Hand-over after the visit to a maker of welded tube frames.

They need a floor-mounted six-axis robot arm for arc welding. Two stations now welded by hand cannot keep up. With their sister plants they would take 200 arms a year.

**Work**
- Payload 6 kg at the flange, torch included, its centre up to 150 mm ahead of the flange and 100 mm off its axis.
- Reach from the swivel axis to the wrist centre: at least 1.2 m.
- Swivel at least 300° in all. Wrist bend 100° and forearm roll 180° each way; a full turn of the flange each way.
- Main axes at least 120°/s, wrist axes 300°/s.
- Repeatability ±0.1 mm.
- The wrist, without torch, must pass between clamps 180 mm apart.

**Fits**
- Foundation plates are in place: three M24 studs at 120° on a 682 mm circle, one straight ahead, and 25 mm locating pins on a 602 mm circle.
- Base with its connections within 1.0 × 0.8 m.
- Tool flange to ISO 9409-1-40-4-M6. Their straight air-cooled torch has a 44 mm barrel.
- Their cabinets supply 200 V servo power, 24 V for brakes and 5 V for position sensors.
- The hoist limits the arm with torch to 200 kg.

**Conditions**
- Spatter and grinding dust: IP54. No drive cables hanging along the arm.
- Welding current must not pass through the arm.
- A torch that hits a fixture must give way and signal a stop.
- On power loss every axis must hold. If the control fails, the three main axes must be caught mechanically.

**Money**
- Aim for EUR 13,000 to build one arm without its cabinet, and no more than EUR 80,000 for all tooling.

**Design reasoning**

**What the shoulder has to lift**

The worst static case is the arm stretched out level. I take links of 619 mm and about 606 mm, with the shoulder 112 mm ahead of the swivel axis. That puts the wrist centre 112 + 619 + 606 = 1,337 mm out, a good margin on 1.2 m. My mass estimates are 22 kg for the upper arm, 15 for the elbow, 8 for the forearm and 4 for the wrist, plus the 6 kg payload. The shoulder then holds 9.81 × (22 × 0.30 + 15 × 0.64 + 8 × 1.05 + 4 × 1.33 + 6 × 1.56) = 385 N m.

A counterweight on a 0.4 m tail would need 385 / (9.81 × 0.4) = 98 kg, which breaks the hoist limit. So the drive carries the weight alone. A 1.5 kW motor of 7.2 N m through 127 to 1 gives 7.2 × 127 × 0.8 = 730 N m, nearly twice the need.

Each kilogram at the elbow costs the shoulder 6 N m, so the castings beyond the turret are aluminium. The base is grey iron, as its weight costs no motor torque. The turret, which holds both large reducers, is ductile iron.

**A hole through every joint that cables must pass**

A motor in line with each main joint is the simplest drive, but it blocks the middle and sends the cables outside in a loop. The brief forbids that. I set the motors beside their axes and drive hollow reducers through spur pairs: 143 mm off on axis 1, 90 on axis 2, 60 on axis 3. Steel sleeves line the bores and leave 44 mm for the cables on axes 1 and 2, and 30 mm on axis 3.

The price is fast gears. At 140°/s the axis 1 motor turns 3,310 rpm and its 104 mm pinion runs at 18 m/s. The three pairs therefore run in oil, are case-hardened and have ground flanks. Lip seals close the motor shafts, reducers and sleeves.

Repeatability decides the reducers. Plain gear trains would bring their play to the output. Cycloidal units of 81 to 1 take the shocks of axes 1 to 3; strain-wave units are light enough for the wrist. Play in the gears or belts ahead of them is divided by the reducer's ratio.

**The wrist**

Motors 5 and 6 could sit at the elbow and drive through nested tubes, but these would fill the forearm's bore. Together the two motors weigh 1.17 kg, so placing them in the wrist housing costs the shoulder only 1.17 × 9.81 × 1.11 = 13 N m. They lie across the housing, parallel to axis 5, so that plain belts reach that axis.

Motor 6 inside the cone would take a dozen leads across the bending joint. Instead a belt, a cross shaft and a bevel pair carry its motion over, and no drive cable passes axis 5.

The payload's centre lies √(337² + 100²) = 352 mm from the wrist centre. Axis 5 holds 9.81 × (6 × 0.352 + 4 × 0.12) = 25 N m against 29 rated. Axis 4 sees the same with the wrist bent square, against 33.5. Axis 6 holds 6 × 9.81 × 0.1 = 5.9 against 10.6. Axis 3 needs about 120 of its 230 N m. Axis 1 lifts nothing; its 784 N m accelerates the arm.

The forearm's moment is too much for the axis 4 reducer alone. I estimate 390 N m in a full-torque stop, and its bearing permits 258. A fixed housing round the forearm's root therefore holds a 90 × 115 × 13 ball bearing. If that takes two fifths, 234 N m remain. The share rests on estimated stiffnesses. It must be at least (390 − 258) / 390, or 34%, so the stiffnesses have to be calculated before release.

**An arm that is twisted as well as bent**

The upper arm runs beside the forearm, its middle 159 mm off the forearm's axis. Stretched level, 33 kg at the elbow and beyond twist it with 33 × 9.81 × 0.159 = 51 N m. An open channel with a screwed lid would be easy to cast but soft in torsion. I cast a closed box with 6 to 8 mm walls and five hand holes under a panel. The holes carry the core, then give access to screws and clamps.

At the shoulder nine M10 screws on a 140 mm circle hold the reducer by friction: 9 × 26.5 kN × 0.15 × 0.07 m = 2,500 N m against a peak of 1,960. A steel ring spreads their heads' load over the aluminium, and a diamond pin clocks the joint without fighting the pilot.

**Catching a runaway**

On axis 1, a rubber buffer on each flank of a fixed stop would cost 42 / 150 rad, or 16°, at each end and leave about 308°, barely enough. I let the turret's lug strike a steel dog that rocks between two buffers in a case outside the lug's path. The swivel keeps 340°.

On axes 2 and 3 a steel block on the reducer runs in a curved groove of the upper arm, with a buffer shut into each end. I estimate up to 310 J into an axis 2 buffer, which is all that one of 30° could take. Those of axis 2 are therefore 45° long and absorb 310 × 45 / 30 = 465 J at the same force. The arm's weight follows through the longer stroke, but even over the whole 15° it adds only 385 × 0.26 = 100 J. The shoulder keeps 210° of swing, from 70° back to 140° forward of upright.

**Making 200 a year**

There are twelve castings. EUR 80,000 gives under EUR 6,700 for each, which pays for a pattern and core boxes but not for a die. So they are sand-cast, with draft, and only the fitting faces are machined. Most round parts are turned; flat covers, gaskets and motor plates are laser-cut and need no tools. Motors, reducers, belts, bearings, seals, torch and collision mount are bought. Flank grinding goes out.

**Cables, assembly and service**

Loose fine-stranded wires, none over 2.2 mm, run from the rear box up through the sleeves and the arm to the elbow. The wrist has its own loom, plugged in there. Clamps on both sides of a joint make the wires twist rather than rub.

The base takes the neck plate and stop case, then the turret with both reducers. The two large motors, the upper arm, the bench-built elbow, the forearm tube and the bench-built wrist follow. Each motor-plate slot tensions its own belt. Changing the axis 4 belt means unplugging the wrist loom, which passes through it. The axis 1 buffers lie under a lid; for those of axis 2 the upper arm must come off, and for those of axis 3 the elbow.

At the tool, a phenolic flange with separate screws for each side breaks the welding current's path. A magnetic mount with a contact yields in a crash, and a slit clamp bored 44 mm holds the torch.

**Check against the brief**

- Payload: met in holding torque, with estimated link masses; the load on the axis 4 bearings is to be tested.
- Reach: met, 1,337 mm.
- Ranges: met; swivel 340°, bend ±120°, roll ±210°, flange ±720°. The thick cone stops the bend at 120°.
- Speeds: met; 140, 160 and 170°/s, then 450, 375 and 550. Axis 5 needs 6,250 rpm of a motor good for 6,500.
- Repeatability: to be tested.
- Wrist: met, about 147 × 150 mm up to the tool flange.
- Foundation, flange, torch and supply: met; three 28 mm bolt holes and three 25 mm pin holes on the given circles.
- Footprint: met for the base itself, about 870 × 690 mm. Behind the sockets 150 mm remain for the cables' plugs; to be tested.
- Mass: not shown yet. The rated figure is 164 kg with torch, but my estimates link by link add up to some 20 kg more, about 184 of the 200 allowed. The masses must be summed from the model; the first arm is weighed.
- IP54: to be tested.
- No hanging drive cables: met along the arm. Short sheathed leads to motors 1 and 2 do lie outside the turret.
- Welding current and crash signal: provided for; to be tested.
- Holding on power loss: every motor has a spring-applied brake; to be tested.
- Mechanical catching: not shown yet for axis 2; to be tested on axes 1 and 3. By my estimate an axis 2 buffer can absorb 465 J and has to take up to 410 J, the arm's weight included. A motor that still drives is not in that sum: even its rated torque can add 730 × 0.26 = 190 J over the extra 15°, which is too much. Either the cabinet's stop circuit must be shown to cut the torque first, or the buffers must grow. Their length costs some of the shoulder's swing, for which the brief sets no figure. Buffers are changed after a crash.
- Cost and tooling: not costed; both totals must be worked out from suppliers' prices. Sand castings, laser-cut sheet, bought drives and the absence of a balancer serve them.

Two more weak spots remain. The wires' twist reaches an estimated 810° a metre of the 820 they bear, and only software limits protect those in axis 4. The clamps must move apart to give the wires more free length, and axis 4 needs a mechanical stop, which isn't in the model yet. The turret's flange for motor 2 and the forearm tube may hide shrinkage, so first castings are sectioned there.

design.py (build123d, millimetres) builds the pieces and their assembly, and ends with product, the parts list, where each made piece names the folder of its shop programs. Its other words: bodies: what moves as one, the first standing still; joins: how the copies of a body hold; joints: a tree, each at 0 in the pose drawn; couples: gears, screws, belts and cables; order: each copy with the way it comes from, and how far; show: about six seconds of the product at work; stands: false if it is held, hung or bolted down; mounted: what a wall, door or bench holds; yearly: how many are made in a year; spec: the ratings, loads, sizes and flows of such a product; drives: what moves each axis; tools: tool points with their payload; unit: two parts of one bought reducer or screw; harnesses: wires and cables with their ends, holds and runs, cut to length. Part 1 of 5:

FILE: design.py
"""Six-axis arc-welding arm, 6 kg, with collision mount and machine torch."""
import math
from functools import cache
from itertools import accumulate
from typing import NamedTuple

from build123d import *


UP = (Align.CENTER, Align.CENTER, Align.MIN)
CUT, KEEP = Mode.SUBTRACT, Mode.INTERSECT
# The ways that a face can look. NEAR is the side that carries the upper arm.
ABOVE, BELOW, NEAR, FAR = Rot(0, 0, 0), Rot(180, 0, 0), Rot(90, 0, 0), Rot(-90, 0, 0)
FORE = Plane.YZ.location
BACK = FORE * Rot(0, 180, 0)


class Screws(NamedTuple):
    """Like screws. Each spot lies on the joint face and looks toward the head; grip is what lies under the head."""
    size: float
    length: float
    grip: float
    spots: list
    sink: float = 0
    kind: str = "ISO4762"


class Dowels(NamedTuple):
    """Like dowel pins, pressed `depth` into the copy `seat`. Each spot lies on that copy's joint face and looks out of it."""
    seat: str
    link: str
    d: float
    length: float
    depth: float
    spots: list
    diamond: bool = False


class Seat(NamedTuple):
    """A machined bore, from the face at which it opens; with no depth, a faced pad."""
    at: Location
    d: float
    depth: float = 0
    lead: float = 0


class Motor(NamedTuple):
    name: str
    frame: float
    length: float
    flange: float
    cap: float
    pilot: float
    pilot_h: float
    pcd: float
    screw: float
    shaft: float
    shaft_l: float
    end_screw: float
    grams: float
    sockets: tuple


class Cycloid(NamedTuple):
    name: str
    carrier: float
    body: float
    flange: float
    seat: float
    height: float
    case_pcd: float
    case_screw: float
    case_screws: int
    carrier_pcd: float
    carrier_screw: float
    carrier_screws: int
    bore: float
    spigot: float
    hub: float
    hub_end: float
    hub_pcd: float
    hub_screw: float
    dowel_pcd: float
    grams: float


class Gear(NamedTuple):
    module: float
    teeth: int
    start: float
    end: float
    profile: list


class Pulley(NamedTuple):
    teeth: int
    belt: float
    bore: float
    hub: float
    hub_l: float
    flanged: bool = True
    recess: tuple = ()


def polar(r, angle):
    return r * math.cos(math.radians(angle)), r * math.sin(math.radians(angle))


def circle_of(at, pcd, count, start=0):
    return [at * Rot(0, 0, start + k * 360 / count) * Pos(pcd / 2, 0, 0) for k in range(count)]


def lift(z):
    return Pos(0, 0, z)


def spin(angle):
    return Rot(0, 0, angle)


def both_sides(half):
    return [*half, *((c[0], -c[1], *c[2:]) for c in reversed(half) if c[1])]


# ---------------------------------------------------------------- axes and pose
SHOULDER_X, SHOULDER_Z = 112, 548
ARM_L = 619
ELBOW_RISE, FOREARM_L = 24, 606
FLANGE_X = 187  # from the wrist centre to the tool flange
SWING, LEAN, DIP, ROLL, BEND = 19, 7.5, 21.7, -15, 38.5
SWING_RANGE, SHOULDER_RANGE, ELBOW_RANGE = 170, (-70, 140), (-110, 60)  # each way; from upright; from square to the upper arm, where 73 brings the wrist onto the turret

BASE = Location()
TURRET = spin(SWING)
SHOULDER = Pos(SHOULDER_X, 0, SHOULDER_Z)
ARM = TURRET * SHOULDER * Rot(0, LEAN, 0)
ELBOW = ARM * lift(ARM_L) * Rot(0, DIP - LEAN, 0)
FOREARM = ELBOW * Pos(FOREARM_L, 0, ELBOW_RISE) * Rot(ROLL, 0, 0)  # its origin is the wrist centre
WRIST = FOREARM * Rot(0, BEND, 0)

# ---------------------------------------------------------------- shop standards
DRAFT, STOCK, LEAD = 1.2, 2.5, 0.6
EDGE_BREAK = 0.35  # on the cut edges that a hand meets, which are drawn square
PLAY, MILLED_PLAY, TIGHT = 0.04, 0.16, 0.02  # turned pilots; milled pilots; large bearing seats, and half of it on small ones
THICK_T, PLATE_T, SHEET_T = 4.76, 3.04, 2.28
FOAM_T, FOAM_GAP = 3, 2
GASKET_T, GASKET_GAP = 1.5, 1.25  # machined joints that have no gasket or O-ring take a flange sealant of no thickness
PITCH = {3: 0.5, 4: 0.7, 5: 0.8, 6: 1, 8: 1.25, 10: 1.5, 14: 2, 20: 2.5}
CLEAR = {3: 3.4, 4: 4.5, 5: 5.5, 6: 6.6, 8: 9, 10: 11, 14: 15.5, 20: 22}
SINK = {3: 6, 4: 7.6, 5: 9.5, 6: 11, 8: 14}
HEADS = {  # diameter or width across flats, height, key
    "ISO4762": {3: (5.5, 3, 2.5), 4: (7, 4, 3), 5: (8.5, 5, 4), 6: (10, 6, 5), 8: (13, 8, 6), 10: (16, 10, 8)},
    "ISO7380": {4: (7.6, 2.2, 2.5), 5: (9.5, 2.75, 3), 6: (10.5, 3.3, 4)},
    "ISO4017": {14: (21, 8.8, 0), 20: (30, 12.5, 0)},
    "ISO4026": {4: (0, 0, 2)},
}
NUT_H = 4.7  # ISO 4032 M5
WASHERS = {6: (6.4, 12, 1.6), 20: (21, 37, 3)}  # ISO 7089: bore, outside, thickness
DOWEL_ROOM, REAM_STOCK, REAM_RUNOUT = 0.5, 0.2, 0.7  # beyond a pin's end; on the diameter; drilled beyond the reamer
DIAMOND_PLAY, DIAMOND_LAND, DIAMOND_WAIST, DIAMOND_SHANK = 0.04, 0.2, 0.7, 1.005  # a diamond pin: play of its head; land, waist and shank in diameters
KEY_W, KEYWAY_TO, KEY_GAP = {22: 6, 16: 5, 11: 4, 8: 2}, {22: 13.8, 16: 10.3, 11: 7.3, 8: 5}, 0.2  # DIN 6885, by shaft

# ---------------------------------------------------------------- bought drive units
MOTOR_130 = Motor("AC servo motor 200 V 1.5 kW 7.2 N m, 4000 rpm at most, 130 frame, 24 V brake, absolute encoder", 130, 217, 14, 46, 110, 6, 145, 8, 22, 50, 6, 7000,
                  (Pos(-20, 83, -138), Pos(20, 83, -138)))
MOTOR_80 = Motor("AC servo motor 200 V 750 W 2.4 N m, 6000 rpm at most, 80 frame, 24 V brake, absolute encoder", 80, 122, 8, 24, 70, 3, 90, 6, 16, 30, 5, 2900,
                 (Pos(10, 51, -86) * FAR, Pos(-10, 51, -86) * FAR))
MOTOR_60 = Motor("AC servo motor 200 V 200 W 0.64 N m, 6500 rpm at most, 60 frame, 24 V brake, absolute encoder", 60, 98, 7, 20, 50, 3, 70, 5, 11, 25, 0, 1100,
                 (Pos(-8, 36, -64), Pos(8, 36, -64)))
MOTOR_40 = Motor("AC servo motor 200 V 100 W 0.32 N m, 6500 rpm at most, short 40 frame, 24 V brake, absolute encoder", 40, 90, 5, 18, 30, 2.5, 46, 4, 8, 18, 0, 530,
                 (Pos(2, 26, -33) * Rot(0, 90, 0), Pos(2, 26, -49) * Rot(0, 90, 0)))
MOTOR_40_LONG = MOTOR_40._replace(name=MOTOR_40.name.replace("100 W 0.32", "150 W 0.48"), length=102, grams=640)
CYCLOID_80 = Cycloid("hollow cycloidal reducer, size 80, 81 to 1, 784 N m, oil-tight output", 176, 190, 222, 42, 66, 206, 8, 12, 140, 10, 9, 54, 62, 92, 80, 78, 5, 140, 12500)
CYCLOID_25 = Cycloid("hollow cycloidal reducer, size 25, 81 to 1, 245 N m, oil-tight output", 112, 124, 150, 38, 56, 137, 6, 12, 66, 8, 8, 38, 43, 64, 64, 54, 4, 92, 4200)
CYCLOID_RATIO, CYCLOID_PINS, CYCLOID_CASE_Z, CYCLOID_FLANGE_Z = 81, 40, 16, 26
MOTOR_SEAL_W, CYCLOID_SEAL_W, CYCLOID_LIP = 7, 4, 0.7  # lip seals close the oil rooms of axes 1 to 3 at each motor's shaft and each reducer's carrier
CYCLOID_BEARING_Z = CYCLOID_CASE_Z + CYCLOID_SEAL_W
CARRIER_DOWEL, CASE_DOWELS = 20, (-4.5, 4.5)  # angles; a carrier goes on one way only
# Axis 4: hollow strain-wave unit, size 25
ROLL_RATIO, ROLL_FLANGE, ROLL_FLANGE_T, ROLL_PCD, ROLL_BODY, ROLL_DEPTH = 50, 115, 9, 102, 90, 27.5
ROLL_OUT, ROLL_OUT_Z, ROLL_OUT_PCD, ROLL_BORE, ROLL_SHAFT, ROLL_IN, ROLL_IN_Z, ROLL_IN_PCD = 76, 21, 57, 29, 35, 42, -33.5, 35.5
# Axes 5 and 6: flat high-torque strain-wave units, size 17
BEND_RATIO, TWIST_RATIO = 80, 50
FLAT_OUT, FLAT_BODY, FLAT_FLANGE, FLAT_SEAT, FLAT_FLANGE_T, FLAT_PCD, BEND_OUT_PCD, TWIST_OUT_PCD = 44, 62, 80, 17, 3.5, 71, 27, 17
FLAT_FLOOR, WAVE_START, WAVE_END, WAVE_HUB_END, WAVE_HUB = 11, 13, 20.3, 22.5, 16
FLAT_FACE = FLAT_SEAT + FLAT_FLANGE_T

# ---------------------------------------------------------------- base
BASE_WALL, BASE_PARTING = 5.5, 21
DRUM_R, DRUM_Z, DRUM_TOP = 281, 12, 158
NECK_R, NECK_TOP, NECK_PILOT = 152, 259, 250
RIB_W, RIB_R, RIB_TOP, RIB_ANGLES = 26, 228, 208, range(-120, 121, 40)
RIB_SIDE = [(NECK_R - 8, DRUM_TOP), (RIB_R, DRUM_TOP), (NECK_R - 8, RIB_TOP + 5)]
FOOT_ANGLES, FOOT_R, FOOT_TOP = (0, 120, 240), 369, 38
FEET = [spin(a) for a in FOOT_ANGLES]
ANCHORS, ANCHOR_HOLE, ANCHOR_PAD = [foot * Pos(341, 0, FOOT_TOP) for foot in FEET], 28, 46  # M24 with an ISO 7089 washer
FLOOR_PINS, FLOOR_PIN = [foot * Pos(301, 0, FOOT_TOP) for foot in FEET], 25  # H7, for the locating pins of the foundation plate
FOOT_PLAN = both_sides([(225, 86), (FOOT_R, 52, 14)])
FOOT_WALLS = (both_sides([(225, 84), (348, 55)]), both_sides([(225, 79), (315, 57)]))
FOOT_POCKET = both_sides([(232, 45), (380, 41)])
PAD_H, PAD_L, PADS = 5, 26, ((288, 64), (320, 57), (352, 45))  # radius and width of each pair
BOX_X, BOX_HALF, BOX_TOP = -379, 198, 225
DECK_PLAN = both_sides([(BOX_X - 9, 240), (-225, 240), (-225, 122), (-273, 141), (-312, 71), (-263, 58, 180), (-140, 58)])
DECK_ROOM = both_sides([(BOX_X + 8, 176), (-284, 176), (-282, 140), (-322, 66), (-264, 51, 180), (-130, 51)])
DUCT_SIDE = [(BOX_X - 9, 140), (-120, 140), (-120, 203), (-203, BOX_TOP), (BOX_X - 9, BOX_TOP)]
WING_SIDE = [(BOX_X - 9, 140), (-224, 140), (-275, BOX_TOP), (BOX_X - 9, BOX_TOP)]
WING_EDGE = [(BOX_X - 9, 140), (-239, 140), (-282.2, 212), (BOX_X - 9, 212)]
WING_ROOM = [(BOX_X + 10, 145), (-247, 145), (-285, 208, 6), (BOX_X + 10, 208, 6)]
WING_Y, NAME_PAD = (100, 178, 200), (-332, 152)
HEEL_SIDE, HEEL_Y = [(BOX_X - 9, -2), (-294, -2), (-282, BASE_PARTING), (BOX_X - 9, BASE_PARTING)], 156
NECK_PLATE_R, NECK_PLATE_TOP, NECK_PLATE_Z, NECK_PLATE_EDGE = 155, 273, 249, 4
CARRIER_Z = NECK_PLATE_TOP - 4
LID_X, LID_FLANGE_X, LID_BACK_X, VISOR_X = BOX_X - GASKET_GAP, -394, -455, -500
LID_Z, LID_BOX_Z, VISOR_Z, LID_TOP, LID_WALL = 7, 80, 207, 228, 4.5
SOCKETS = [Pos(LID_BACK_X, y, 140) * BACK for y in (-118, 118)]  # power, signals
SOCKET_THREAD, SOCKET_TAIL = 40, 24
BASE_EARTHS, LOCK_WASHER_T = [Pos(BOX_X, y, 98) * BACK for y in (-60, 60)], 0.7
FLOOR_R, FLOOR_HALF, FLOOR_LAND, FLOOR_Z = 271, 153, 17, DRUM_Z + 1.5
LID_MOUTH, LID_LIP = (-184, 184, 86, 213, 8), 6
BOARD_L, BOARD_W, BOARD_T, BOARD_LIFT = 80, 150, 1.6, 8
BOARD = Pos(LID_BACK_X + LID_WALL + BOARD_LIFT, 0, 160) * FORE * spin(-90)
BOARD_HOLES = [(x, y) for x in (-35, 35) for y in (-70, 0, 70)]
CELL_PEGS = [(-18, -28.6), (-18, -45.4)]

# ---------------------------------------------------------------- turret
TURRET_WALL = 6
DOME_R, DOME_Z, DOME_TOP = 138, 275, 370
DOME = [(0, DOME_Z - STOCK), (116, DOME_Z - STOCK), (DOME_R, 299, 20), (DOME_R, DOME_TOP, 13), (0, DOME_TOP + 8)]
DOME_ROOM = [(0, 260), (109, 260), (109, 283), (116, 283), (132, 302, 8), (132, 328, 3), (114, 328, 3), (114, 308.5), (92.5, 308.5), (92.5, 335),
             (132, 335, 4), (132, 364, 8), (44, 368.5), (42, 361), (33.5, 361), (33, 368.5), (0, 368.5)]
CHEEK_HALF, CHEEK_R, CHEEK_EDGE, HUB_R, HUB_Y = 45, 128, 7, 123, -126
CHEEK_FOOT = [(-63, 427), (-63, 330), (110, 330), (124, 300), (219, 397)]
HUB_ROOM = [(0, -140), (109.5, -140), (109.5, -92.5), (92.5, -92.5), (92.5, -66), (116, -66, 4), (116, -45, 4), (62, -45), (62, -13, 3), (33.5, -13), (33, -6.5), (0, -6.5)]
LEDGE_Z, LEDGE_TOP = 328, 394
LUG = [(20, 582), (-74, 582, 34), (-74, 486, 36), (0, 486)]
LUG_HALF, LUG_SLOT, LUG_SLOT_W = 9, ((-30, 554), (-43, 535), (-48, 513)), 22
LEDGE_BLEND = 14
FEED_PAD = (113, DOME_R, 6)  # radii and half angle: it backs the stop lug, and leads the melt from the lug's riser to the reducer's ring
# Hard stop of axis 1: the turret's lug meets a dog that rocks between two buffers in a steel case, which is let into the neck plate under two of its bolts
STOP_LUG_W, STOP_LUG_Z, STOP_LUG_TOP, STOP_LUG_R = 22, 284, 309, 156
SWING_STOP, SWING_STOP_SUNK, SWING_STOP_H, SWING_OVERTRAVEL = lift(NECK_PLATE_TOP) * spin(90), 9, 36, 1
SWING_STOP_TOE, SWING_STOP_WALL, SWING_STOP_HALF, SWING_STOP_CORNER = 119, 161, 69, 10
SWING_STOP_BACK = [(240, SWING_STOP_HALF, SWING_STOP_CORNER), (266, 20, SWING_STOP_CORNER)]
DOG_TIP, DOG_PIVOT, DOG_W, DOG_NECK, DOG_PLAY, DOG_MOUTH, DOG_THROAT = 143, 240, 28, 7, 0.3, 82, 24  # the tip clears the turret's cast cheek; neck and mouth leave the buffers their whole stroke
SWING_PAD_X, SWING_PAD_W, SWING_PAD_H, SWING_PAD_T = 195, 46, 32, 42
SWING_PAD_ROOM = (168, DOG_PIVOT - 9, -DOG_W / 2 - SWING_PAD_T, DOG_W / 2 + SWING_PAD_T, 5)
SWING_FLANK = spin(180 - SWING_RANGE - SWING_OVERTRAVEL) * Pos(0, -STOP_LUG_W / 2)

# ---------------------------------------------------------------- drives of axes 1 to 3
CARRIER_Y = -132
SWING_WHEEL = Gear(2, 91, -5, 11, [(31, 0, -0.5), (80, 0, 1.5), (80, -5), (93, -5, -0.5), (93, 11, -0.5), (80, 11), (80, 5, 1.5), (31, 5)])
SWING_PINION = Gear(2, 52, 33, 51, [(11, 7, -0.5), (20, 7, -0.5), (20, 33, 2), (54, 33, -0.5), (54, 51, -0.5), (11, 51)])
SHOULDER_WHEEL = Gear(2, 55, 22, 36, [(31, 0, -0.5), (49, 0, -0.5), (49, 22, 1.5), (57, 22, -0.5), (57, 36, -0.5), (45, 36), (45, 5, 1.5), (31, 5)])
SHOULDER_PINION = Gear(2, 35, 60, 76, [(11, 7, -0.5), (20, 7, -0.5), (20, 60, 2), (37, 60, -0.5), (37, 76, -0.5), (11, 76)])
ELBOW_WHEEL = Gear(1.5, 48, 0, 12, [(21.5, 0, -0.5), (37.5, 0, -0.5), (37.5, 12, -0.5), (21.5, 12)])
ELBOW_PINION = Gear(1.5, 32, 19, 33, [(8, 4, -0.5), (15, 4, -0.5), (15, 19, 1.5), (25.5, 19, -0.5), (25.5, 33, -0.5), (8, 33)])
BACKLASH = 0.06
ELBOW_MOTOR_Y = -36


def centres(wheel, pinion):
    return wheel.module * (wheel.teeth + pinion.teeth) / 2


# A reducer's z runs from its carrier face toward the motor, and its x points at the motor's axis.
SWING_REDUCER = lift(CARRIER_Z) * spin(180)
SHOULDER_REDUCER = SHOULDER * FAR * lift(CARRIER_Y) * spin(90)
ELBOW_REDUCER = FAR * lift(CARRIER_Y) * spin(180)
SWING_CARRIER, SHOULDER_CARRIER, ELBOW_CARRIER = lift(CARRIER_Z), FAR * lift(CARRIER_Y), lift(ARM_L) * FAR * lift(CARRIER_Y)
SWING_MOTOR = SWING_REDUCER * Pos(centres(SWING_WHEEL, SWING_PINION), 0, LEDGE_TOP - CARRIER_Z) * Rot(0, 180, 0)
SHOULDER_MOTOR = SHOULDER_REDUCER * Pos(centres(SHOULDER_WHEEL, SHOULDER_PINION), 0, CHEEK_HALF - CARRIER_Y) * Rot(0, 180, 0)
ELBOW_MOTOR = ELBOW_REDUCER * Pos(centres(ELBOW_WHEEL, ELBOW_PINION), 0, ELBOW_MOTOR_Y - CARRIER_Y) * Rot(0, 180, 0)
SLEEVE_SEAT, ELBOW_SLEEVE_SEAT, PRESS, TURNED_PRESS = 51, 36, 0.07, 0.08
SLEEVE = [(22, -3, 1.5), (28, -3, -0.5), (28, 0), ((SLEEVE_SEAT + PRESS) / 2, 0), ((SLEEVE_SEAT + PRESS) / 2, 13), (25, 15), (25, 143), (24, 146), (22, 146, 1.5)]
ELBOW_SLEEVE = [(15, -3, 1.5), (20, -3, -0.5), (20, 0), ((ELBOW_SLEEVE_SEAT + PRESS) / 2, 0), ((ELBOW_SLEEVE_SEAT + PRESS) / 2, 13), (17.5, 15), (17.5, 105), (16.8, 108), (15, 108, 1.2)]
# Hard stops of axes 2 and 3: a steel block, dowelled and screwed through the reducer's flange, runs in a curved groove of the upper arm, with a buffer at each end.
STOP, STOP_H, STOP_STEP, STOP_SINK, STOP_HALF, OVERTRAVEL = lift(CYCLOID_FLANGE_Z) * BELOW, 20.5, 10.6, 8.5, 23, 1.5
STOP_TRACK, STOP_DEPTH = {CYCLOID_80: (91.5, 109.5), CYCLOID_25: (59.5, 73.5)}, {CYCLOID_80: 30, CYCLOID_25: 15}  # radii of block, buffers and rib; depth of the groove
STOP_RIB_H, STOP_GAP, STOP_CORNER, BUFFER_ARC = 10.5, 1, 6, {CYCLOID_80: 45, CYCLOID_25: 30}
SEAL_50, SEAL_35, SEAL_90 = (50, 72, 8), (35, 47, 7), (90, 115, 13)

# ---------------------------------------------------------------- upper arm
ARM_IN, ARM_OUT, PANEL_TOP = -128, -190, -205
ARM_ROOT_R, ARM_TIP_R, ARM_BACK_R, ARM_FRONT_R, ARM_BOSS_R = 116, 65, 755, 780, 81
ARM_BOSS_Y = -150
ARM_DRAFT, PANEL_INSET, PANEL_BEVEL = 2, 20, 19
ARM_WALL, ARM_HUB_Y, PANEL_WALL = 7, -146, 4.5
ARM_PADS, STOP_FLOOR = {CYCLOID_80: 164, CYCLOID_25: 81}, 10  # faced for the carrier rings; the wall behind the grooves of the stops
ARM_PILLARS = [(-113, 180), (8, 180), (-122, 335), (-14, 335), (-90, 480), (-5, 480)]
ARM_CLIP_Y, ARM_CLIP_PLACES = -160, ((-50, 150, -12), (-66, 285, 0), (-60, 430, 10))  # x, z, slant
ARM_EARTHS = [Pos(-88, -150, z) * NEAR for z in (274, 296)]
# The arm is a closed box. Hand holes under the panel lead to both hubs and to the clips, and carry the core: d, x, z
ARM_HOLES, ARM_LOOM_WAY = [(168, 0, 0), (44, -46, 151), (68, -73, 285), (44, -56, 429), (82, 0, ARM_L)], ((0, ARM_L), (-18, 560), 40)
STOP_RIBS = {c: (lift(z) * FAR * lift(ARM_IN) * spin(middle), 180 - (high - low) / 2 - STOP_HALF - OVERTRAVEL - BUFFER_ARC[c])  # place and half angle
             for c, z, middle, (low, high) in ((CYCLOID_80, 0, -90 - sum(SHOULDER_RANGE) / 2, SHOULDER_RANGE), (CYCLOID_25, ARM_L, sum(ELBOW_RANGE) / 2, ELBOW_RANGE))}
BUFFERS = {c: [at * lift((STOP_RIB_H - STOP_DEPTH[c]) / 2) * side * spin(half + BUFFER_ARC[c] / 2) for side in (ABOVE, BELOW)] for c, (at, half) in STOP_RIBS.items()}
CARRIER_RING_W = {CYCLOID_80: 22, CYCLOID_25: 14.5}  # steel rings spread the load of the carrier screws over the aluminium

# ---------------------------------------------------------------- elbow
ELBOW_HALF, ELBOW_PARTING, ELBOW_WALL, HOOD_WALL = 91, -86, 6, 4
ELBOW_REAR, ELBOW_FRONT, ELBOW_TOP, ELBOW_CHIN, ELBOW_BELLY = -110, 137, 118, -70, -97
ELBOW_BEVEL = ((-ELBOW_HALF, -33), (-52, -68))
ELBOW_FACETS = [((ELBOW_REAR, -ELBOW_HALF, -35), (ELBOW_REAR, ELBOW_HALF, ELBOW_BELLY + 2), (-44, -35, ELBOW_BELLY + 2)), ((ELBOW_FRONT, ELBOW_HALF, -33), (ELBOW_FRONT, 52, -68), (20, ELBOW_HALF, ELBOW_BELLY))]
HOOD_SEAM = ((ELBOW_REAR, -84), (111, ELBOW_HALF))
HOOD_GROOVE, HOOD_GROOVE_W, HOOD_GROOVE_Z = ((-102, 104), (-28, 9)), 12, 109
ELBOW_RINGS = [(0, HUB_Y), (82, HUB_Y, 3), (83, -98), (88, -98), (95, -93), (95.2, ELBOW_PARTING), (95, -78), (70, -74), (69, ELBOW_MOTOR_Y + STOCK), (0, ELBOW_MOTOR_Y + STOCK)]
ELBOW_GEAR_ROOM = [(0, -140), (73, -140), (73, -96.5), (59.5, -96.5), (59.5, -46, 5), (32, -46), (30, -53), (0, -53)]
ELBOW_FACED = 71
ELBOW_EARTHS = [Pos(x, ELBOW_MOTOR_Y, z) * FAR for x, z in ((-4, -54), (-21, 54))]
ELBOW_BUTTON = (72, 74, 15)
ROLL_AXIS = lift(ELBOW_RISE) * FORE
FRONT_STEPS, FRONT_EDGE, COLLAR_D, COLLAR_LOBE = (147, 158, 176), 3, 138, spin(200)
FRONT_OUTLINE = [(91, 92, 6), (-91, 92, 6), (-91, -57, 6), (-52, -92, 6), (52, -92, 6), (91, -57, 6)]
ROLL_REDUCER, ROLL_BOSS, ROLL_BOSS_H = ROLL_AXIS * lift(ELBOW_FRONT + 4), 116, 6
# The root of the forearm stands still. It is centred on the reducer's case and carries a ball bearing, which shares the forearm's moment with the reducer's own
ROLL_HOUSING_R, ROLL_HOUSING_END, ROLL_HOUSING_FOOT, ROLL_HOUSING_WEB = 64, 226, 123, 8
ROLL_HOUSING_X, BEARING_6818 = ROLL_REDUCER.position.X + ROLL_FLANGE_T, (90, 115, 13, 98.2)
ROLL_BEARING_X, ROLL_BEARING_SEAT = ROLL_HOUSING_END - SEAL_90[2] - BEARING_6818[2], BEARING_6818[1] - 2 * TIGHT  # P7; the seal is pressed in against the outer ring
ROLL_HOUSING = [((ROLL_BODY + TIGHT) / 2, ROLL_HOUSING_X, -LEAD), (ROLL_HOUSING_FOOT / 2, ROLL_HOUSING_X, -1), (ROLL_HOUSING_FOOT / 2, FRONT_STEPS[2] + 0.5), (ROLL_HOUSING_R, FRONT_STEPS[2] + 0.5, -0.5),
                (ROLL_HOUSING_R, ROLL_HOUSING_END, -0.5), (ROLL_BEARING_SEAT / 2, ROLL_HOUSING_END, -1), (ROLL_BEARING_SEAT / 2, ROLL_BEARING_X), (55, ROLL_BEARING_X),
                (55, ROLL_HOUSING_X + ROLL_HOUSING_WEB), ((ROLL_BODY + TIGHT) / 2, ROLL_HOUSING_X + ROLL_HOUSING_WEB)]

# ---------------------------------------------------------------- belts: HTD 3M
BELT_PITCH, BELT_BACK, BELT_LAND, PULLEY_FLANGE, PULLEY_SIDE = 3, 0.8, 0.38, 1, 0.5
BELT_TOOTH = [(0.35, 1.15), (0.65, 0.94), (0.88, 0.55), (1, 0)]
# The motors' pulleys have no flanges, so that a slackened belt slides off. The twist belt runs round the end of the bend motor.
ROLL_WHEEL, ROLL_PULLEY = Pulley(60, 9, ROLL_BORE, 48, 3), Pulley(40, 9, 11, 24, 7, False)
BEND_WHEEL, BEND_PULLEY = Pulley(30, 6, 8, 24, 7, recess=(21.5, 8)), Pulley(24, 6, 8, 18, 7, False)
TWIST_WHEEL, TWIST_PULLEY = Pulley(50, 6, 8, 18, 7), Pulley(50, 6, 8, 18, 7, False)
ROLL_CENTRES, BEND_CENTRES, TWIST_CENTRES = 62.27, 86.95, 135  # belts of 276, 255 and 420
WRIST_BELT_Y = 56
# The bend belt is pushed along a cast guide to its round end, which holds the loop open; the motor then comes straight in from the far side and puts its pulley through it.
BELT_GUIDE_W, BELT_GUIDE_Y = 32, -51
PULLEY_SCREW_Z = 4  # every hub on a shaft is driven by a key; a set screw on the key holds it endwise
ROLL_POST_L, ROLL_POSTS = 48, [(66, 5), (62, -18), (5, 66), (-18, 62)]
ROLL_PLATE = ROLL_AXIS * lift(ELBOW_FRONT - ROLL_POST_L - THICK_T)
ROLL_MOTOR = ROLL_PLATE * Pos(*polar(ROLL_CENTRES, 45))
ROLL_PLATE_OUTLINE = [(77, 77, 8), (-28, 77, 8), (-28, 50, 6), (-2, 50), (14, 14, 20), (50, -2), (50, -28, 6), (77, -28, 8)]
SLOT_TRAVEL = 3

# ---------------------------------------------------------------- forearm and wrist housing, from the wrist centre
TUBE_START = ELBOW_FRONT + 4 + ROLL_OUT_Z - FOREARM_L
TUBE_ROOT, TUBE_END, TUBE_FLANGE_T = ROLL_HOUSING_END + 1 - FOREARM_L, -178, 12
WRIST_R, WRIST_HALF, KNUCKLE_R = 74, 68, 72
TUBE = [(ROLL_HOUSING_R, TUBE_ROOT - STOCK), (ROLL_HOUSING_R, -370, 30), (51, -346, 50), (50, -328), (47, -325), (47, -254), (50, -250), (52, -234, 25), (WRIST_R, -213), (WRIST_R, TUBE_END + STOCK)]
TUBE_ROOM = [(19.5, TUBE_START - 20), (19.5, TUBE_START + 13), (35, TUBE_START + 13, 3), (35, TUBE_ROOT + 10, 4), (56, TUBE_ROOT + 10, 4), (42, -338, 40), (42, -240, 25), (68, -210, 6),
             (68, TUBE_END - TUBE_FLANGE_T, 4), (41, TUBE_END - TUBE_FLANGE_T), (41, TUBE_END + 20)]
POCKET_HALF, POCKET_FLOOR, POCKET_START = 27, 49, -246
TUBE_BORE, WRIST_PILOT, WRIST_PILOT_H = 44, 90, 3
TUBE_PILOT_H, TUBE_SPIGOT, SEAL_RING_L = 0.8, 84, 30  # the reducer's output stands only 1 proud of its case, so two dowels help the pilot
TUBE_NECK = [(TUBE_SPIGOT / 2 - 0.5, TUBE_START - TUBE_PILOT_H, -1), (TUBE_SPIGOT / 2 - 0.5, TUBE_ROOT - SEAL_RING_L - 2), (TUBE_SPIGOT / 2, TUBE_ROOT - SEAL_RING_L), (TUBE_SPIGOT / 2, TUBE_ROOT)]
# The hard track of the axis 4 seal, and the journal that slides into its ball bearing
SEAL_RING_GROWTH = 0.05  # the ring is ground under size by the most that it grows when it is pressed onto the tube
SEAL_RING_R = (SEAL_90[0] - TIGHT - SEAL_RING_GROWTH) / 2
SEAL_RING = [((TUBE_SPIGOT - TURNED_PRESS) / 2, -SEAL_RING_L), (SEAL_RING_R, -SEAL_RING_L, -1.2), (SEAL_RING_R, 0), ((TUBE_SPIGOT - TURNED_PRESS) / 2, 0, -0.8)]
ROLL_SLEEVE = [(11.5, -72, 1), (13.5, -72, -0.5), (13.5, 2), ((TUBE_BORE + TURNED_PRESS) / 2, 2, -0.8), ((TUBE_BORE + TURNED_PRESS) / 2, 11), (24, 11), (24, 14, -0.5), (11.5, 14, 3)]
WRIST_WALL, WRIST_SEAT_Y, WRIST_REAR = 4.5, 41, TUBE_END + 12
FORK_HALF, FORK = 28, both_sides([(100, 90), (-142, 90), (-58, 40, 10)])
FORK_WALL = both_sides([(100, 90), (-148, 90), (-133, 65, 5), (-82, 47, 20), (-63, 36, 10)])
COVER_Y, COVER_TOP, COVER_DISC_R, COVER_CROWN_R, COVER_DISC_H, COVER_RIB_EDGE = -65, -69, 37, 33.5, 6, 3
COVER_RIBS, COVER_RIB_START, COVER_RIB_R, COVER_RIB_W, COVER_RIB_H, COVER_BORE = 9, 20, 59, 8, 4, 108
BEND_OUT_Y = WRIST_SEAT_Y - FLAT_SEAT
BEND_REDUCER = NEAR * lift(BEND_OUT_Y)
BEND_MOTOR = Pos(-BEND_CENTRES, 0, 0) * NEAR * lift(WRIST_SEAT_Y) * spin(180)
TWIST_MOTOR = Pos(-TWIST_CENTRES, 0, 0) * FAR * lift(WRIST_SEAT_Y) * spin(180)
BEND_PLATE_OUTLINE, BEND_LID_R = both_sides([(21, 26, 4), (-49, 26, 2)]), 41.5
BEND_PLATE_SLOTS, TWIST_PLATE_SLOTS = [(-42, 20), (-42, -20)], [(x, y) for x in (-11, 11) for y in (-42, 42)]

# ---------------------------------------------------------------- wrist body
TONGUE_R, TONGUE_HALF, TONGUE_NECK = 38, 26, 29
CONE_START, CONE_END, NOSE_END, NOSE_PILOT = 81, 173, 181, 100
CONE = [(0, CONE_START), (34, CONE_START), (72, 125, 3), (72, CONE_END + STOCK), (0, CONE_END + STOCK)]
CONE_ROOM = [(0, 0), (11, 0), (11, 109), (46, 109, 5), (67, 127, 6), (67, 160, 4), (47.5, 160), (47.5, CONE_END + 20), (0, CONE_END + 20)]
BEND_RANGE = 120
CONE_RELIEF = [(0, 79), (35.5, 79), (74, 123.5), (74, 135), (0, 135)]
POINTER, POINTER_Y = (77, 90, -3.5, 3.5), 38  # it faces the rib of the wrist housing at the zero of axis 5
TWIST_OUT_X = 165
TWIST_REDUCER = BACK * lift(-TWIST_OUT_X)
BEARING_688, BEARING_698, BEARING_6201, BEARING_6812 = (8, 16, 5, 10.6), (8, 19, 6, 11.5), (12, 32, 10, 18.4), (60, 78, 10, 66.3)  # bore, outside, width, inner ring
TWIST_BEARINGS, CROSS_BEARINGS, TRUNNION_BORE = (30, 95), (25.5, 38.5), 36
CHEEK_FLOAT, BALL_GROOVE = 1, 0.9  # the reducer alone locates axis 5 endwise; the outer ring in the other cheek slides in its seat, led by its balls in the inner ring's groove
MITRE_MODULE, MITRE_TEETH, MITRE_TOE, MITRE_BACK, MITRE_SCREW_Z = 1.25, 20, 9.5, 24, 19
MITRE_PHASE = 180 / MITRE_TEETH + BEND % (360 / MITRE_TEETH)
KEY_L, KEY_FLOOR = 8, 2.8  # DIN 6885 A 2 x 2 x 8
TWIST_KEYS, CROSS_KEYS, BEND_KEYS = (18.5, 147), (18.5, 50), (18, 39.5)
JOURNAL_R, SMALL_JOURNAL_R, STUB_R, COLLAR_R, CIRCLIP_GROOVE = 6.005, 4.003, 3.99, 5.5, (7.6, 0.9)
SEAL_8, SEAL_10 = (8, 16, 5), (10, 22, 7)
TWIST_CIRCLIP, CROSS_CIRCLIP = TWIST_OUT_X - WAVE_START, 60.5
TWIST_SHAFT = [(0, 10), (STUB_R, 10, -0.5), (STUB_R, MITRE_BACK), (JOURNAL_R, MITRE_BACK, -0.5), (JOURNAL_R, 40), (8, 40), (8, TWIST_BEARINGS[1]), (JOURNAL_R, TWIST_BEARINGS[1]),
               (JOURNAL_R, 107, -0.3), (SEAL_10[0] / 2, 107), (SEAL_10[0] / 2, TWIST_OUT_X - WAVE_HUB_END, -0.5), (STUB_R, TWIST_OUT_X - WAVE_HUB_END), (STUB_R, TWIST_CIRCLIP + 2, -0.3), (0, TWIST_CIRCLIP + 2)]
# The input shaft of axis 5 runs in one bearing in the reducer's output flange and one in its lid. Its pulley reaches back over the lid's nose, so the belt pulls close to that bearing.
SHIM_T, BEND_SHIM_T = 0.3, 1  # each chosen from a set, for 0.05 of end play
BEND_BEARINGS = (FLAT_FLOOR - BEARING_698[2], WAVE_HUB_END + BEND_SHIM_T)
CROSS_SHAFT, BEND_SHAFT = ([(0, start), (SMALL_JOURNAL_R, start, -0.5), (SMALL_JOURNAL_R, low), (COLLAR_R, low), (COLLAR_R, high), (SMALL_JOURNAL_R, high), (SMALL_JOURNAL_R, end, -0.5), (0, end)]
                           for start, low, high, end in ((10, MITRE_BACK, CROSS_BEARINGS[0], CROSS_CIRCLIP + 2), (BEND_BEARINGS[0], FLAT_FLOOR, WAVE_START, 45)))
# Each flat reducer is closed by a lid that stands 1 to 2 off its wave generator, with an O-ring on the case and a lip seal on the shaft
BEND_O_RING, TWIST_O_RING = (53, 1.5), (54, 2.5)
BEND_LID_FLOOR, BEND_LID_TOP, BEND_SEAL_Z = FLAT_FACE + 1.15, FLAT_FACE + 5.5, BEND_BEARINGS[1] + BEARING_688[2] + 1
BEND_LID = [((FLAT_FLANGE + TIGHT) / 2, FLAT_SEAT + 1, -0.4), (BEND_LID_R, FLAT_SEAT + 1, -0.3), (BEND_LID_R, BEND_LID_TOP, -0.5), (10, BEND_LID_TOP), (10, BEND_SEAL_Z + SEAL_8[2], -0.3),
            (SEAL_8[1] / 2, BEND_SEAL_Z + SEAL_8[2], -0.4), (SEAL_8[1] / 2, BEND_SEAL_Z), (7, BEND_SEAL_Z), (7, BEND_SEAL_Z - 1), ((BEARING_688[1] + TIGHT / 2) / 2, BEND_SEAL_Z - 1),
            ((BEARING_688[1] + TIGHT / 2) / 2, BEND_BEARINGS[1], -0.3), (WAVE_HUB / 2 + 1.5, BEND_BEARINGS[1]), (WAVE_HUB / 2 + 1.5, BEND_LID_FLOOR),
            (BEND_O_RING[0] / 2 + BEND_O_RING[1], BEND_LID_FLOOR), (BEND_O_RING[0] / 2 + BEND_O_RING[1], FLAT_FACE), ((FLAT_FLANGE + TIGHT) / 2, FLAT_FACE)]
# The lid of axis 6 stands in the wrist body, where its spigot retains the twist shaft's bearings; the nose brings the reducer onto its O-ring
TWIST_LID_X, TWIST_FACE_X = TWIST_BEARINGS[1] + BEARING_6201[2] + SHIM_T, TWIST_OUT_X - FLAT_FACE
TWIST_PAD_X, TWIST_SEAL_X, TWIST_LID_FLOOR, TWIST_LID_END = TWIST_LID_X + 2, TWIST_FACE_X - 10, TWIST_FACE_X - 1.9, TWIST_FACE_X - 0.3
TWIST_PAD = FORE * lift(TWIST_PAD_X)
TWIST_LID = [(13.5, TWIST_LID_X), ((BEARING_6201[1] - PLAY) / 2, TWIST_LID_X, -0.4), ((BEARING_6201[1] - PLAY) / 2, TWIST_PAD_X), (26, TWIST_PAD_X, -0.5), (26, 130), (31.5, 136), (31.5, TWIST_LID_END, -0.5),
             (TWIST_O_RING[0] / 2 + TWIST_O_RING[1], TWIST_LID_END), (TWIST_O_RING[0] / 2 + TWIST_O_RING[1], TWIST_LID_FLOOR), (SEAL_10[1] / 2, TWIST_LID_FLOOR, -LEAD), (SEAL_10[1] / 2, TWIST_SEAL_X),
             (8, TWIST_SEAL_X), (8, TWIST_SEAL_X - 3), (13.5, TWIST_SEAL_X - 3)]
COVER_INSIDE = [(0, 6), (16, 6), (16, -2, -LEAD), ((COVER_BORE - PLAY) / 2, -2, -0.5), ((COVER_BORE - PLAY) / 2, 0)]
CROSS_SEAT_R, TRUNNION_R = (BEARING_698[1] - TIGHT / 2) / 2, (BEARING_6812[0] + TIGHT) / 2
TRUNNION = [(CROSS_SEAT_R, 22, -0.4), (18 - PLAY / 2, 22, -0.5), (18 - PLAY / 2, TONGUE_HALF), (TRUNNION_R, TONGUE_HALF, -0.5), (TRUNNION_R, WRIST_SEAT_Y), (32, WRIST_SEAT_Y), (32, 44, -0.5),
            (CROSS_SEAT_R, 44, -0.4), (CROSS_SEAT_R, CROSS_BEARINGS[1]), (SEAL_8[1] / 2, CROSS_BEARINGS[1], -0.3), (SEAL_8[1] / 2, CROSS_BEARINGS[0] + BEARING_698[2]),
            (CROSS_SEAT_R, CROSS_BEARINGS[0] + BEARING_698[2])]
NOSE = [(31, TWIST_OUT_X - FLAT_SEAT, -0.5), (42, TWIST_OUT_X - FLAT_SEAT, -0.5), (42, 167, 2), ((NOSE_PILOT - PLAY) / 2, 167, -0.6), ((NOSE_PILOT - PLAY) / 2, CONE_END), (71, CONE_END, -1),
        (71, NOSE_END, -2), (36, NOSE_END, -0.6), (36, CONE_END - 0.5), (27, CONE_END - 0.5), (27, 162), (31, 162)]
# ISO 9409-1-40-4-M6: pilot 50 h8, recess 25 H7, four M6 and a 6 H7 dowel hole on a 40 circle
TOOL_PCD = 40
TOOL_FLANGE = [(0, TWIST_OUT_X), (22, TWIST_OUT_X), (22, TWIST_OUT_X - 3, -0.4), (25, TWIST_OUT_X - 3, -1), (25, FLANGE_X, -1), (12.5, FLANGE_X, -0.5), (12.5, FLANGE_X - 11), (0, FLANGE_X - 11)]

# ---------------------------------------------------------------- collision mount, bracket and torch
MOUNT_END, MOUNT_FLAT, MOUNT_SOCKET_X = 298, 44, 224
# An insulating flange in the mount's foot keeps welding current out of the arm: each side has its own screws and dowel
INSULATOR_R, INSULATOR_END, INSULATOR_WEB, INSULATOR_SINK, MOUNT_PCD = 40, 205, 7, 13, 62
INSULATOR = [(0, FLANGE_X), (25.02, FLANGE_X), (25.02, NOSE_END + 1, -0.5), (INSULATOR_R - PLAY, NOSE_END + 1, -0.5), (INSULATOR_R - PLAY, INSULATOR_END, -1), (0, INSULATOR_END)]
MOUNT = [(0, INSULATOR_END), (INSULATOR_R, INSULATOR_END), (INSULATOR_R, NOSE_END + 2), (64, NOSE_END + 2, -1), (64, 264), (67, 264), (71, 269, 2), (71, 275), (70, 276), (71, 277), (71, 283, 4), (56, 285),
         (32, 287), (32, MOUNT_END, -1), (0, MOUNT_END)]
TORCH_SLANT = 56
TORCH = Pos(243, 0, 225.5) * Rot(0, -TORCH_SLANT, 0)
TORCH_D, TORCH_L, NOZZLE_Z = 44, 392, -270
TORCH_BODY = [(6, -4), (0, -4), (0, 0), (43, 0, 2), (43, -27), (31.5, -27), (31.5, -90, 12), (22, -104, 8), (22, -112), (25, -112), (25, -116), (22, -116), (22, NOZZLE_Z - 30), (9, NOZZLE_Z - 30), (9, -350), (4, -356), (3, -388), (0.7, -388), (0.7, -340), (6, -330)]
TORCH_NOZZLE = [(22, NOZZLE_Z), (28.5, NOZZLE_Z, -2), (28.5, -376, 8), (20, -TORCH_L, 2), (13, -TORCH_L), (22, -368)]
BRACKET_HALF, BRACKET_T, BRACKET_TOE = 18, 18, -10
BRACKET_ARM = [(MOUNT_END - STOCK, BRACKET_TOE), (MOUNT_END + BRACKET_T, BRACKET_TOE), (MOUNT_END + BRACKET_T, 70, 4), (355.5, 127), (333, 142), (287, 74, 3), (MOUNT_END - STOCK, 66)]
CLAMP_TOP, CLAMP_END, CLAMP_SLIT, CLAMP_EAR = -116, -171, 2, 11
BRACKET_RIB, BRACKET_RIB_HALF = (-102, -24, -126, CLAMP_TOP - 0.5, 3), 8
CLAMP_EARS = (-159, -119, 44)  # their two ends and their tips
CLAMP = [(0, CLAMP_TOP + STOCK), (28.5, CLAMP_TOP + STOCK), (28.5, -160), (23.5, CLAMP_END - STOCK), (0, CLAMP_END - STOCK)]

# ---------------------------------------------------------------- cable clips, stops and plugs
CLIP_LEG, CLIP_RIM, CLIP_W, CLIP_EYE, CLIP_POST_L = 1.8, 2.3, 12, 6.5, 30
TRUNK_D, ARM_LOOM_D, WRIST_LOOM_D = 13, 10, 7
# A clip stands on its face with the loom along its y and the screw toward its x.
BASE_CLIPS = [spin(200) * Pos(r, 0, 118) * spin(90) * BELOW for r in (240, 175)]
TURRET_CLIP = Pos(2, -24, 442) * FAR * spin(180)
ARM_CLIPS = [Pos(x, ARM_CLIP_Y, z) * NEAR * spin(-slant) for x, z, slant in ARM_CLIP_PLACES]
ELBOW_CLIP, ROLL_CLIP = (Pos(x, ELBOW_MOTOR_Y + CLIP_POST_L, z) * FAR * spin(90) for x, z in ((36, -18), (46, ELBOW_RISE)))
STAY = BACK * lift(WRIST_PILOT_H - TUBE_END)
STAY_L, STAY_FOOT, STAY_W, STAY_OFF, STAY_HOLES, STAY_BEND = 24, 34, (-18, 9), WRIST_LOOM_D / 2 + CLIP_RIM, (19, 28), 2.5
WRIST_CLIP = STAY * Pos(STAY_OFF, 0, STAY_L - 8) * spin(180) * FORE
WRIST_EARTH = STAY * Pos(24, 21)
# One gland for each sheathed lead of axes 1 and 2: its place, its thread and the lead's diameter
COVER_FACE, GLAND_H = CHEEK_HALF + GASKET_GAP + PLATE_T, 20
POWER_GLAND, SIGNAL_GLAND = (16, 8.5), (12, 5)
POWER_GLANDS, SIGNAL_GLANDS = ([Pos(x, COVER_FACE, z) * FAR for x, z in places] for places in (((-20, 432), (14, 440)), ((-4, 470), (14, 503))))
# The gears of axes 1 to 3 run in oil (ISO VG 150). Axes 1 and 2 are filled at the top until it shows at a level plug: half way up the teeth of axis 1, and to the middle of axis 2.
PLUG_CORE, PLUG_SEAT, PLUG_BOSS = 9, 16, 24  # M10 x 1
SWING_FILL, SWING_LEVEL = (Pos(SWING_MOTOR.position.X, 67.5, z) * FAR for z in (377, 357))
SHOULDER_FILL, SHOULDER_LEVEL = (SHOULDER * Pos(0, -56, 0) * side * lift(HUB_R - sunk) for side, sunk in ((ABOVE, 2), (FORE, 1)))
# Axis 2 drains from the hub through a slot into the pinion's tunnel, and from the bottom of that down to the cheek's overhang.
SHOULDER_SLOT, SUMP_D, SUMP_DEPTH, SHOULDER_DRAIN_L = ((SHOULDER_X, 441), (SHOULDER_X, 490), 20), 14, 14, 91

SHOULDER_SUMP = Pos(SHOULDER_X, 0, 419) * Rot(0, 135, 0)
SHOULDER_DRAIN = SHOULDER_SUMP * lift(SHOULDER_DRAIN_L)
TURRET_PLUGS, TURRET_TAPER_PLUGS = [SWING_FILL, SWING_LEVEL, SHOULDER_FILL], [SHOULDER_LEVEL, SHOULDER_DRAIN]  # taper plugs seal on their thread and lie flush
# Axis 1 drains through its reducer into a gutter round the sleeve, and from there by a hose to a plug in the side of the base.
NECK_GUTTER, NECK_PORT, NECK_PORT_DEPTH = (57, 6), Pos(0, 40, NECK_PLATE_Z) * BELOW, 12
NECK_OILWAY, NECK_OILWAY_D, NECK_OILWAY_L = NECK_PORT * lift(-8) * Rot(235, 0, 0), 5, 20
SWING_DRAIN, SWING_DRAIN_L, FITTING_H = Pos(0, DRUM_R - 2, 100) * FAR, 20, 21
HOSE_PORTS = [NECK_PORT, SWING_DRAIN * lift(-SWING_DRAIN_L) * BELOW]
# The mitre gears and the reducers of axes 5 and 6 run in grease. Like axis 3, each has a plug to fill it and one to let the old filling out.
WRIST_PLUGS = [side * lift(TONGUE_R - 1.5) for side in (ABOVE, BELOW)]
BEND_PLUGS = circle_of(lift(BEND_LID_TOP), 44, 2, 90)
TWIST_LID_PCD, TWIST_WAY_D, TWIST_WAY_DEPTH, TWIST_PLUG_X, TWIST_PLUG_Y, TWIST_PLUG_DEPTH = 42, 4, 12, 98, 37.5, 28
TWIST_WAYS = [TWIST_PAD * spin(a) * Pos(TWIST_LID_PCD / 2, 0) for a in (-60, 60)]
TWIST_PLUGS = [Pos(TWIST_PLUG_X, TWIST_PLUG_Y, at.position.Z) * FAR for at in TWIST_WAYS]
ELBOW_PLUGS = [Pos(20, ELBOW_MOTOR_Y, z) * FAR for z in (-42, 42)]
HOOD_POST_L, HOOD_POSTS = 120, [Pos(x, ELBOW_MOTOR_Y, z) * FAR for x, z in ((-34, 54), (-34, -54), (54, -34))]
HOOD_SEAT, HOOD_SEAT_DEPTH = 12, 1.5  # spot faces under the hood's screws
CHEEK_COVER = [(-58, 384, 8), (42, 384, 8), (42, 528, 4), (232, 528, 8), (232, 590, 70), (160, 668, 90), (45, 668, 90), (-58, 428, 20)]
CHEEK_WINDOW = [(-42, 400, 10), (26, 400, 10), (26, 544, 14), (216, 544, 10), (216, 584, 55), (153, 652, 75), (55, 652, 75), (-42, 425, 10)]
CHEEK_COVER_HOLES = [(-50, 392), (34, 392), (34, 470), (112, 536), (224, 536), (196, 617), (105, 660), (22, 594), (-20, 497)]
CHEEK_SPOTS = [Pos(x, CHEEK_HALF, z) * FAR for x, z in CHEEK_COVER_HOLES]
# Mastering: the two holes across a joint take a two-pin gauge only at the zero of its axis. On axis 6 the second is the flange's dowel hole.
ZERO_HOLE, ZERO_DEPTH = 3, 3
ZERO_HOLES = {
    "Neck plate": [spin(54) * Pos(NECK_PLATE_R, 0, NECK_TOP + 5) * FORE],
    "Turret": [spin(54) * Pos(DOME_R, 0, 316) * FORE, SHOULDER * Pos(HUB_R - 2, HUB_Y + 10, 0) * FORE],
    "Upper arm": [Pos(x, ARM_IN - 9, z) * FORE for x, z in ((ARM_ROOT_R - 0.5, 0), (ARM_BOSS_R - 0.5, ARM_L))],
    "Elbow housing": [Pos(ELBOW_RINGS[1][0], HUB_Y + 10, 0) * FORE],
    "Front plate": [ROLL_AXIS * COLLAR_LOBE * Pos(COLLAR_D / 2 + 5, 0, FRONT_STEPS[2] - 6) * FORE],
    "Forearm tube": [FORE * COLLAR_LOBE * Pos(TUBE[0][0], 0, TUBE_ROOT + 4) * FORE],
    "Wrist housing": [Pos(0, -FORK_HALF - 6, -KNUCKLE_R) * BELOW],
    "Wrist body": [Pos(0, 7 - TONGUE_HALF, 0.5 - TONGUE_R) * BELOW],
    "Wrist nose": [Pos(0, 46, NOSE_END)],
}


def clip_eye(at, d):
    return at * Pos(d / 2 + CLIP_EYE, 0, 0)


def clip_middle(at, d):
    return at * lift(d / 2 + CLIP_RIM)


def case_screws(c, at, length):
    return Screws(c.case_screw, length, c.seat - CYCLOID_FLANGE_Z, circle_of(at * lift(c.seat) * BELOW, c.case_pcd, c.case_screws, 15))


def case_and_stop_screws(axis, c, at, length, stop_length):
    s = case_screws(c, at, length)
    first, *others, last = s.spots
    return {f"{axis} case screw": s._replace(spots=others), f"{axis} stop screw": Screws(s.size, stop_length, s.grip + STOP_H + STOP_DEPTH[c] - STOP_SINK, [first, last], STOP_SINK)}


def carrier_screws(c, at, length, grip):
    return Screws(c.carrier_screw, length, grip, circle_of(at * BELOW, c.carrier_pcd, c.carrier_screws))


def carrier_dowels(c, at=ABOVE):
    return [at * spin(CARRIER_DOWEL) * Pos(c.dowel_pcd / 2, 0, 0)]


def case_dowels(c, at=ABOVE):
    return [at * lift(c.seat) * BELOW * spin(a) * Pos(c.case_pcd / 2, 0, 0) for a in CASE_DOWELS]


def wheel_screws(c, at=ABOVE):
    return Screws(c.hub_screw, 12, 5, circle_of(at, c.hub_pcd, 6)) if c is CYCLOID_80 else Screws(c.hub_screw, 12, 7, circle_of(at, c.hub_pcd, 6), 5)


def motor_screws(m, at, length, washer=0):
    return Screws(m.screw, length, m.flange + washer, circle_of(at * BELOW, m.pcd, 4, 45))


# Every screw, post and set screw is set with a medium thread locker, which is no piece
SCREWS = {
    # base
    "Neck bolt": Screws(14, 35, NECK_PLATE_TOP - NECK_TOP, circle_of(lift(NECK_TOP), 278, 10), kind="ISO4017"),
    "Box bolt": Screws(20, 45, BOX_X - LID_FLANGE_X + WASHERS[20][2], [Pos(BOX_X, y, 27) * BACK * spin(30) for y in (-174, 174)], kind="ISO4017"),
    "Box screw": Screws(6, 55, 45, [Pos(BOX_X, side * y, z) * BACK for side in (-1, 1) for y, z in ((179, 100), (179, 188), (99, 92), (99, 197))], 40),
    "Floor screw": Screws(5, 12, FOAM_GAP + SHEET_T, [Pos(x, y, FLOOR_Z) * BELOW for x, y in (*(polar(FLOOR_R - 8, a) for a in range(-140, 141, 20)),
                                                      *both_sides([(-285, FLOOR_HALF - 8), (BOX_X + 11, FLOOR_HALF - 9), (BOX_X + 11, 48)]))], kind="ISO7380"),
    "Board screw": Screws(3, 8, BOARD_T, [BOARD * Pos(x, y, 0) for x, y in BOARD_HOLES]),
    "Base clip screw": Screws(5, 10, CLIP_LEG, [clip_eye(at, TRUNK_D) for at in BASE_CLIPS]),
    "Earth screw": Screws(6, 12, LOCK_WASHER_T + 1, BASE_EARTHS),
    "Stop lid screw": Screws(5, 10, SHEET_T, [SWING_STOP * Pos(x, y, SWING_STOP_H) for x, y in both_sides([(172, SWING_STOP_HALF - 6.5), (DOG_PIVOT, 44)])], kind="ISO7380"),
    "Swing carrier screw": carrier_screws(CYCLOID_80, SWING_CARRIER, 40, CARRIER_Z - NECK_PLATE_Z + THICK_T),
    # turret
    "Swing case screw": case_screws(CYCLOID_80, SWING_REDUCER, 30),
    "Swing wheel screw": wheel_screws(CYCLOID_80, SWING_REDUCER * lift(CYCLOID_80.hub_end)),
    "Swing motor screw": motor_screws(MOTOR_130, SWING_MOTOR, 30),
    "Swing pinion screw": Screws(6, 16, SHEET_T, [SWING_MOTOR * lift(SWING_PINION.end)], kind="ISO7380"),
    **case_and_stop_screws("Shoulder", CYCLOID_80, SHOULDER_REDUCER, 30, 70),
    "Shoulder wheel screw": wheel_screws(CYCLOID_80, SHOULDER_REDUCER * lift(CYCLOID_80.hub_end)),
    "Shoulder motor screw": motor_screws(MOTOR_130, SHOULDER_MOTOR, 25),
    "Shoulder pinion screw": Screws(6, 40, SHEET_T, [SHOULDER_MOTOR * lift(SHOULDER_PINION.end)], kind="ISO7380"),
    "Turret clip screw": Screws(5, 10, CLIP_LEG, [clip_eye(TURRET_CLIP, TRUNK_D)]),
    "Cheek cover screw": Screws(5, 12, GASKET_GAP + PLATE_T, CHEEK_SPOTS, kind="ISO7380"),
    # upper arm
    "Shoulder carrier screw": carrier_screws(CYCLOID_80, SHOULDER_CARRIER, 35, CARRIER_Y - ARM_HUB_Y + THICK_T),
    "Elbow carrier screw": carrier_screws(CYCLOID_25, ELBOW_CARRIER, 30, CARRIER_Y - ARM_HUB_Y + THICK_T),
    "Arm clip screw": Screws(5, 10, CLIP_LEG, [clip_eye(at, ARM_LOOM_D) for at in ARM_CLIPS]),
    "Arm earth screw": Screws(6, 12, LOCK_WASHER_T + 1, ARM_EARTHS),
    "Panel screw": Screws(5, 45, 37, [Pos(x, ARM_OUT, z) * FAR for x, z in ARM_PILLARS], 30),
    # elbow
    **case_and_stop_screws("Elbow", CYCLOID_25, ELBOW_REDUCER, 25, 50),
    "Elbow wheel screw": wheel_screws(CYCLOID_25, ELBOW_REDUCER * lift(CYCLOID_25.hub_end)),
    "Elbow motor screw": motor_screws(MOTOR_80, ELBOW_MOTOR, 20, WASHERS[6][2]),
    "Elbow pinion screw": Screws(5, 16, SHEET_T, [ELBOW_MOTOR * lift(ELBOW_PINION.end)], kind="ISO7380"),
    "Front plate screw": Screws(6, 25, 14, [ROLL_AXIS * Pos(y, z, ELBOW_FRONT) for y, z in ((-79, 79), (0, 80), (79, 79), (-80, 15), (80, 15), (-79, -50), (79, -50), (-40, -80), (40, -80))], 8),
    "Roll case screw": Screws(4, 25, ROLL_FLANGE_T + ROLL_HOUSING_WEB, circle_of(ROLL_REDUCER, ROLL_PCD, 12)),
    "Roll wheel screw": Screws(3, 16, 12, circle_of(ROLL_REDUCER * spin(45) * lift(ROLL_IN_Z) * BELOW, ROLL_IN_PCD, 6)),
    "Roll post": Screws(5, 8, 0, [ROLL_AXIS * Pos(y, z, ELBOW_FRONT) * BELOW for y, z in ROLL_POSTS]),
    "Roll plate screw": Screws(5, 12, THICK_T, [ROLL_PLATE * Pos(y, z, THICK_T) * BELOW for y, z in ROLL_POSTS]),
    "Roll motor screw": motor_screws(MOTOR_60, ROLL_MOTOR, 12),
    "Elbow clip post": Screws(5, 8, 0, [clip_eye(at, d) * lift(-CLIP_POST_L) for at, d in ((ELBOW_CLIP, ARM_LOOM_D), (ROLL_CLIP, WRIST_LOOM_D))]),
    "Elbow clip screw": Screws(5, 10, CLIP_LEG, [clip_eye(ELBOW_CLIP, ARM_LOOM_D), clip_eye(ROLL_CLIP, WRIST_LOOM_D)]),
    "Elbow earth screw": Screws(6, 12, LOCK_WASHER_T + 1, ELBOW_EARTHS),
    "Hood post": Screws(5, 8, 0, HOOD_POSTS),
    "Hood screw": Screws(5, 12, ELBOW_HALF - HOOD_SEAT_DEPTH - ELBOW_MOTOR_Y - HOOD_POST_L, [at * lift(HOOD_POST_L) for at in HOOD_POSTS], kind="ISO7380"),
    # forearm
    "Tube screw": Screws(4, 16, 11, circle_of(FORE * lift(TUBE_START), ROLL_OUT_PCD, 12)),
    "Wrist screw": Screws(6, 25, TUBE_FLANGE_T + 2, [Pos(TUBE_END, y, z) * BACK for y in (-58, 58) for z in (-15, 0, 15)]),
    "Stay screw": Screws(4, 10, SHEET_T, [STAY * Pos(x, 0, 0) for x in STAY_HOLES]),
    "Wrist earth screw": Screws(6, 10, LOCK_WASHER_T + 1, [WRIST_EARTH]),
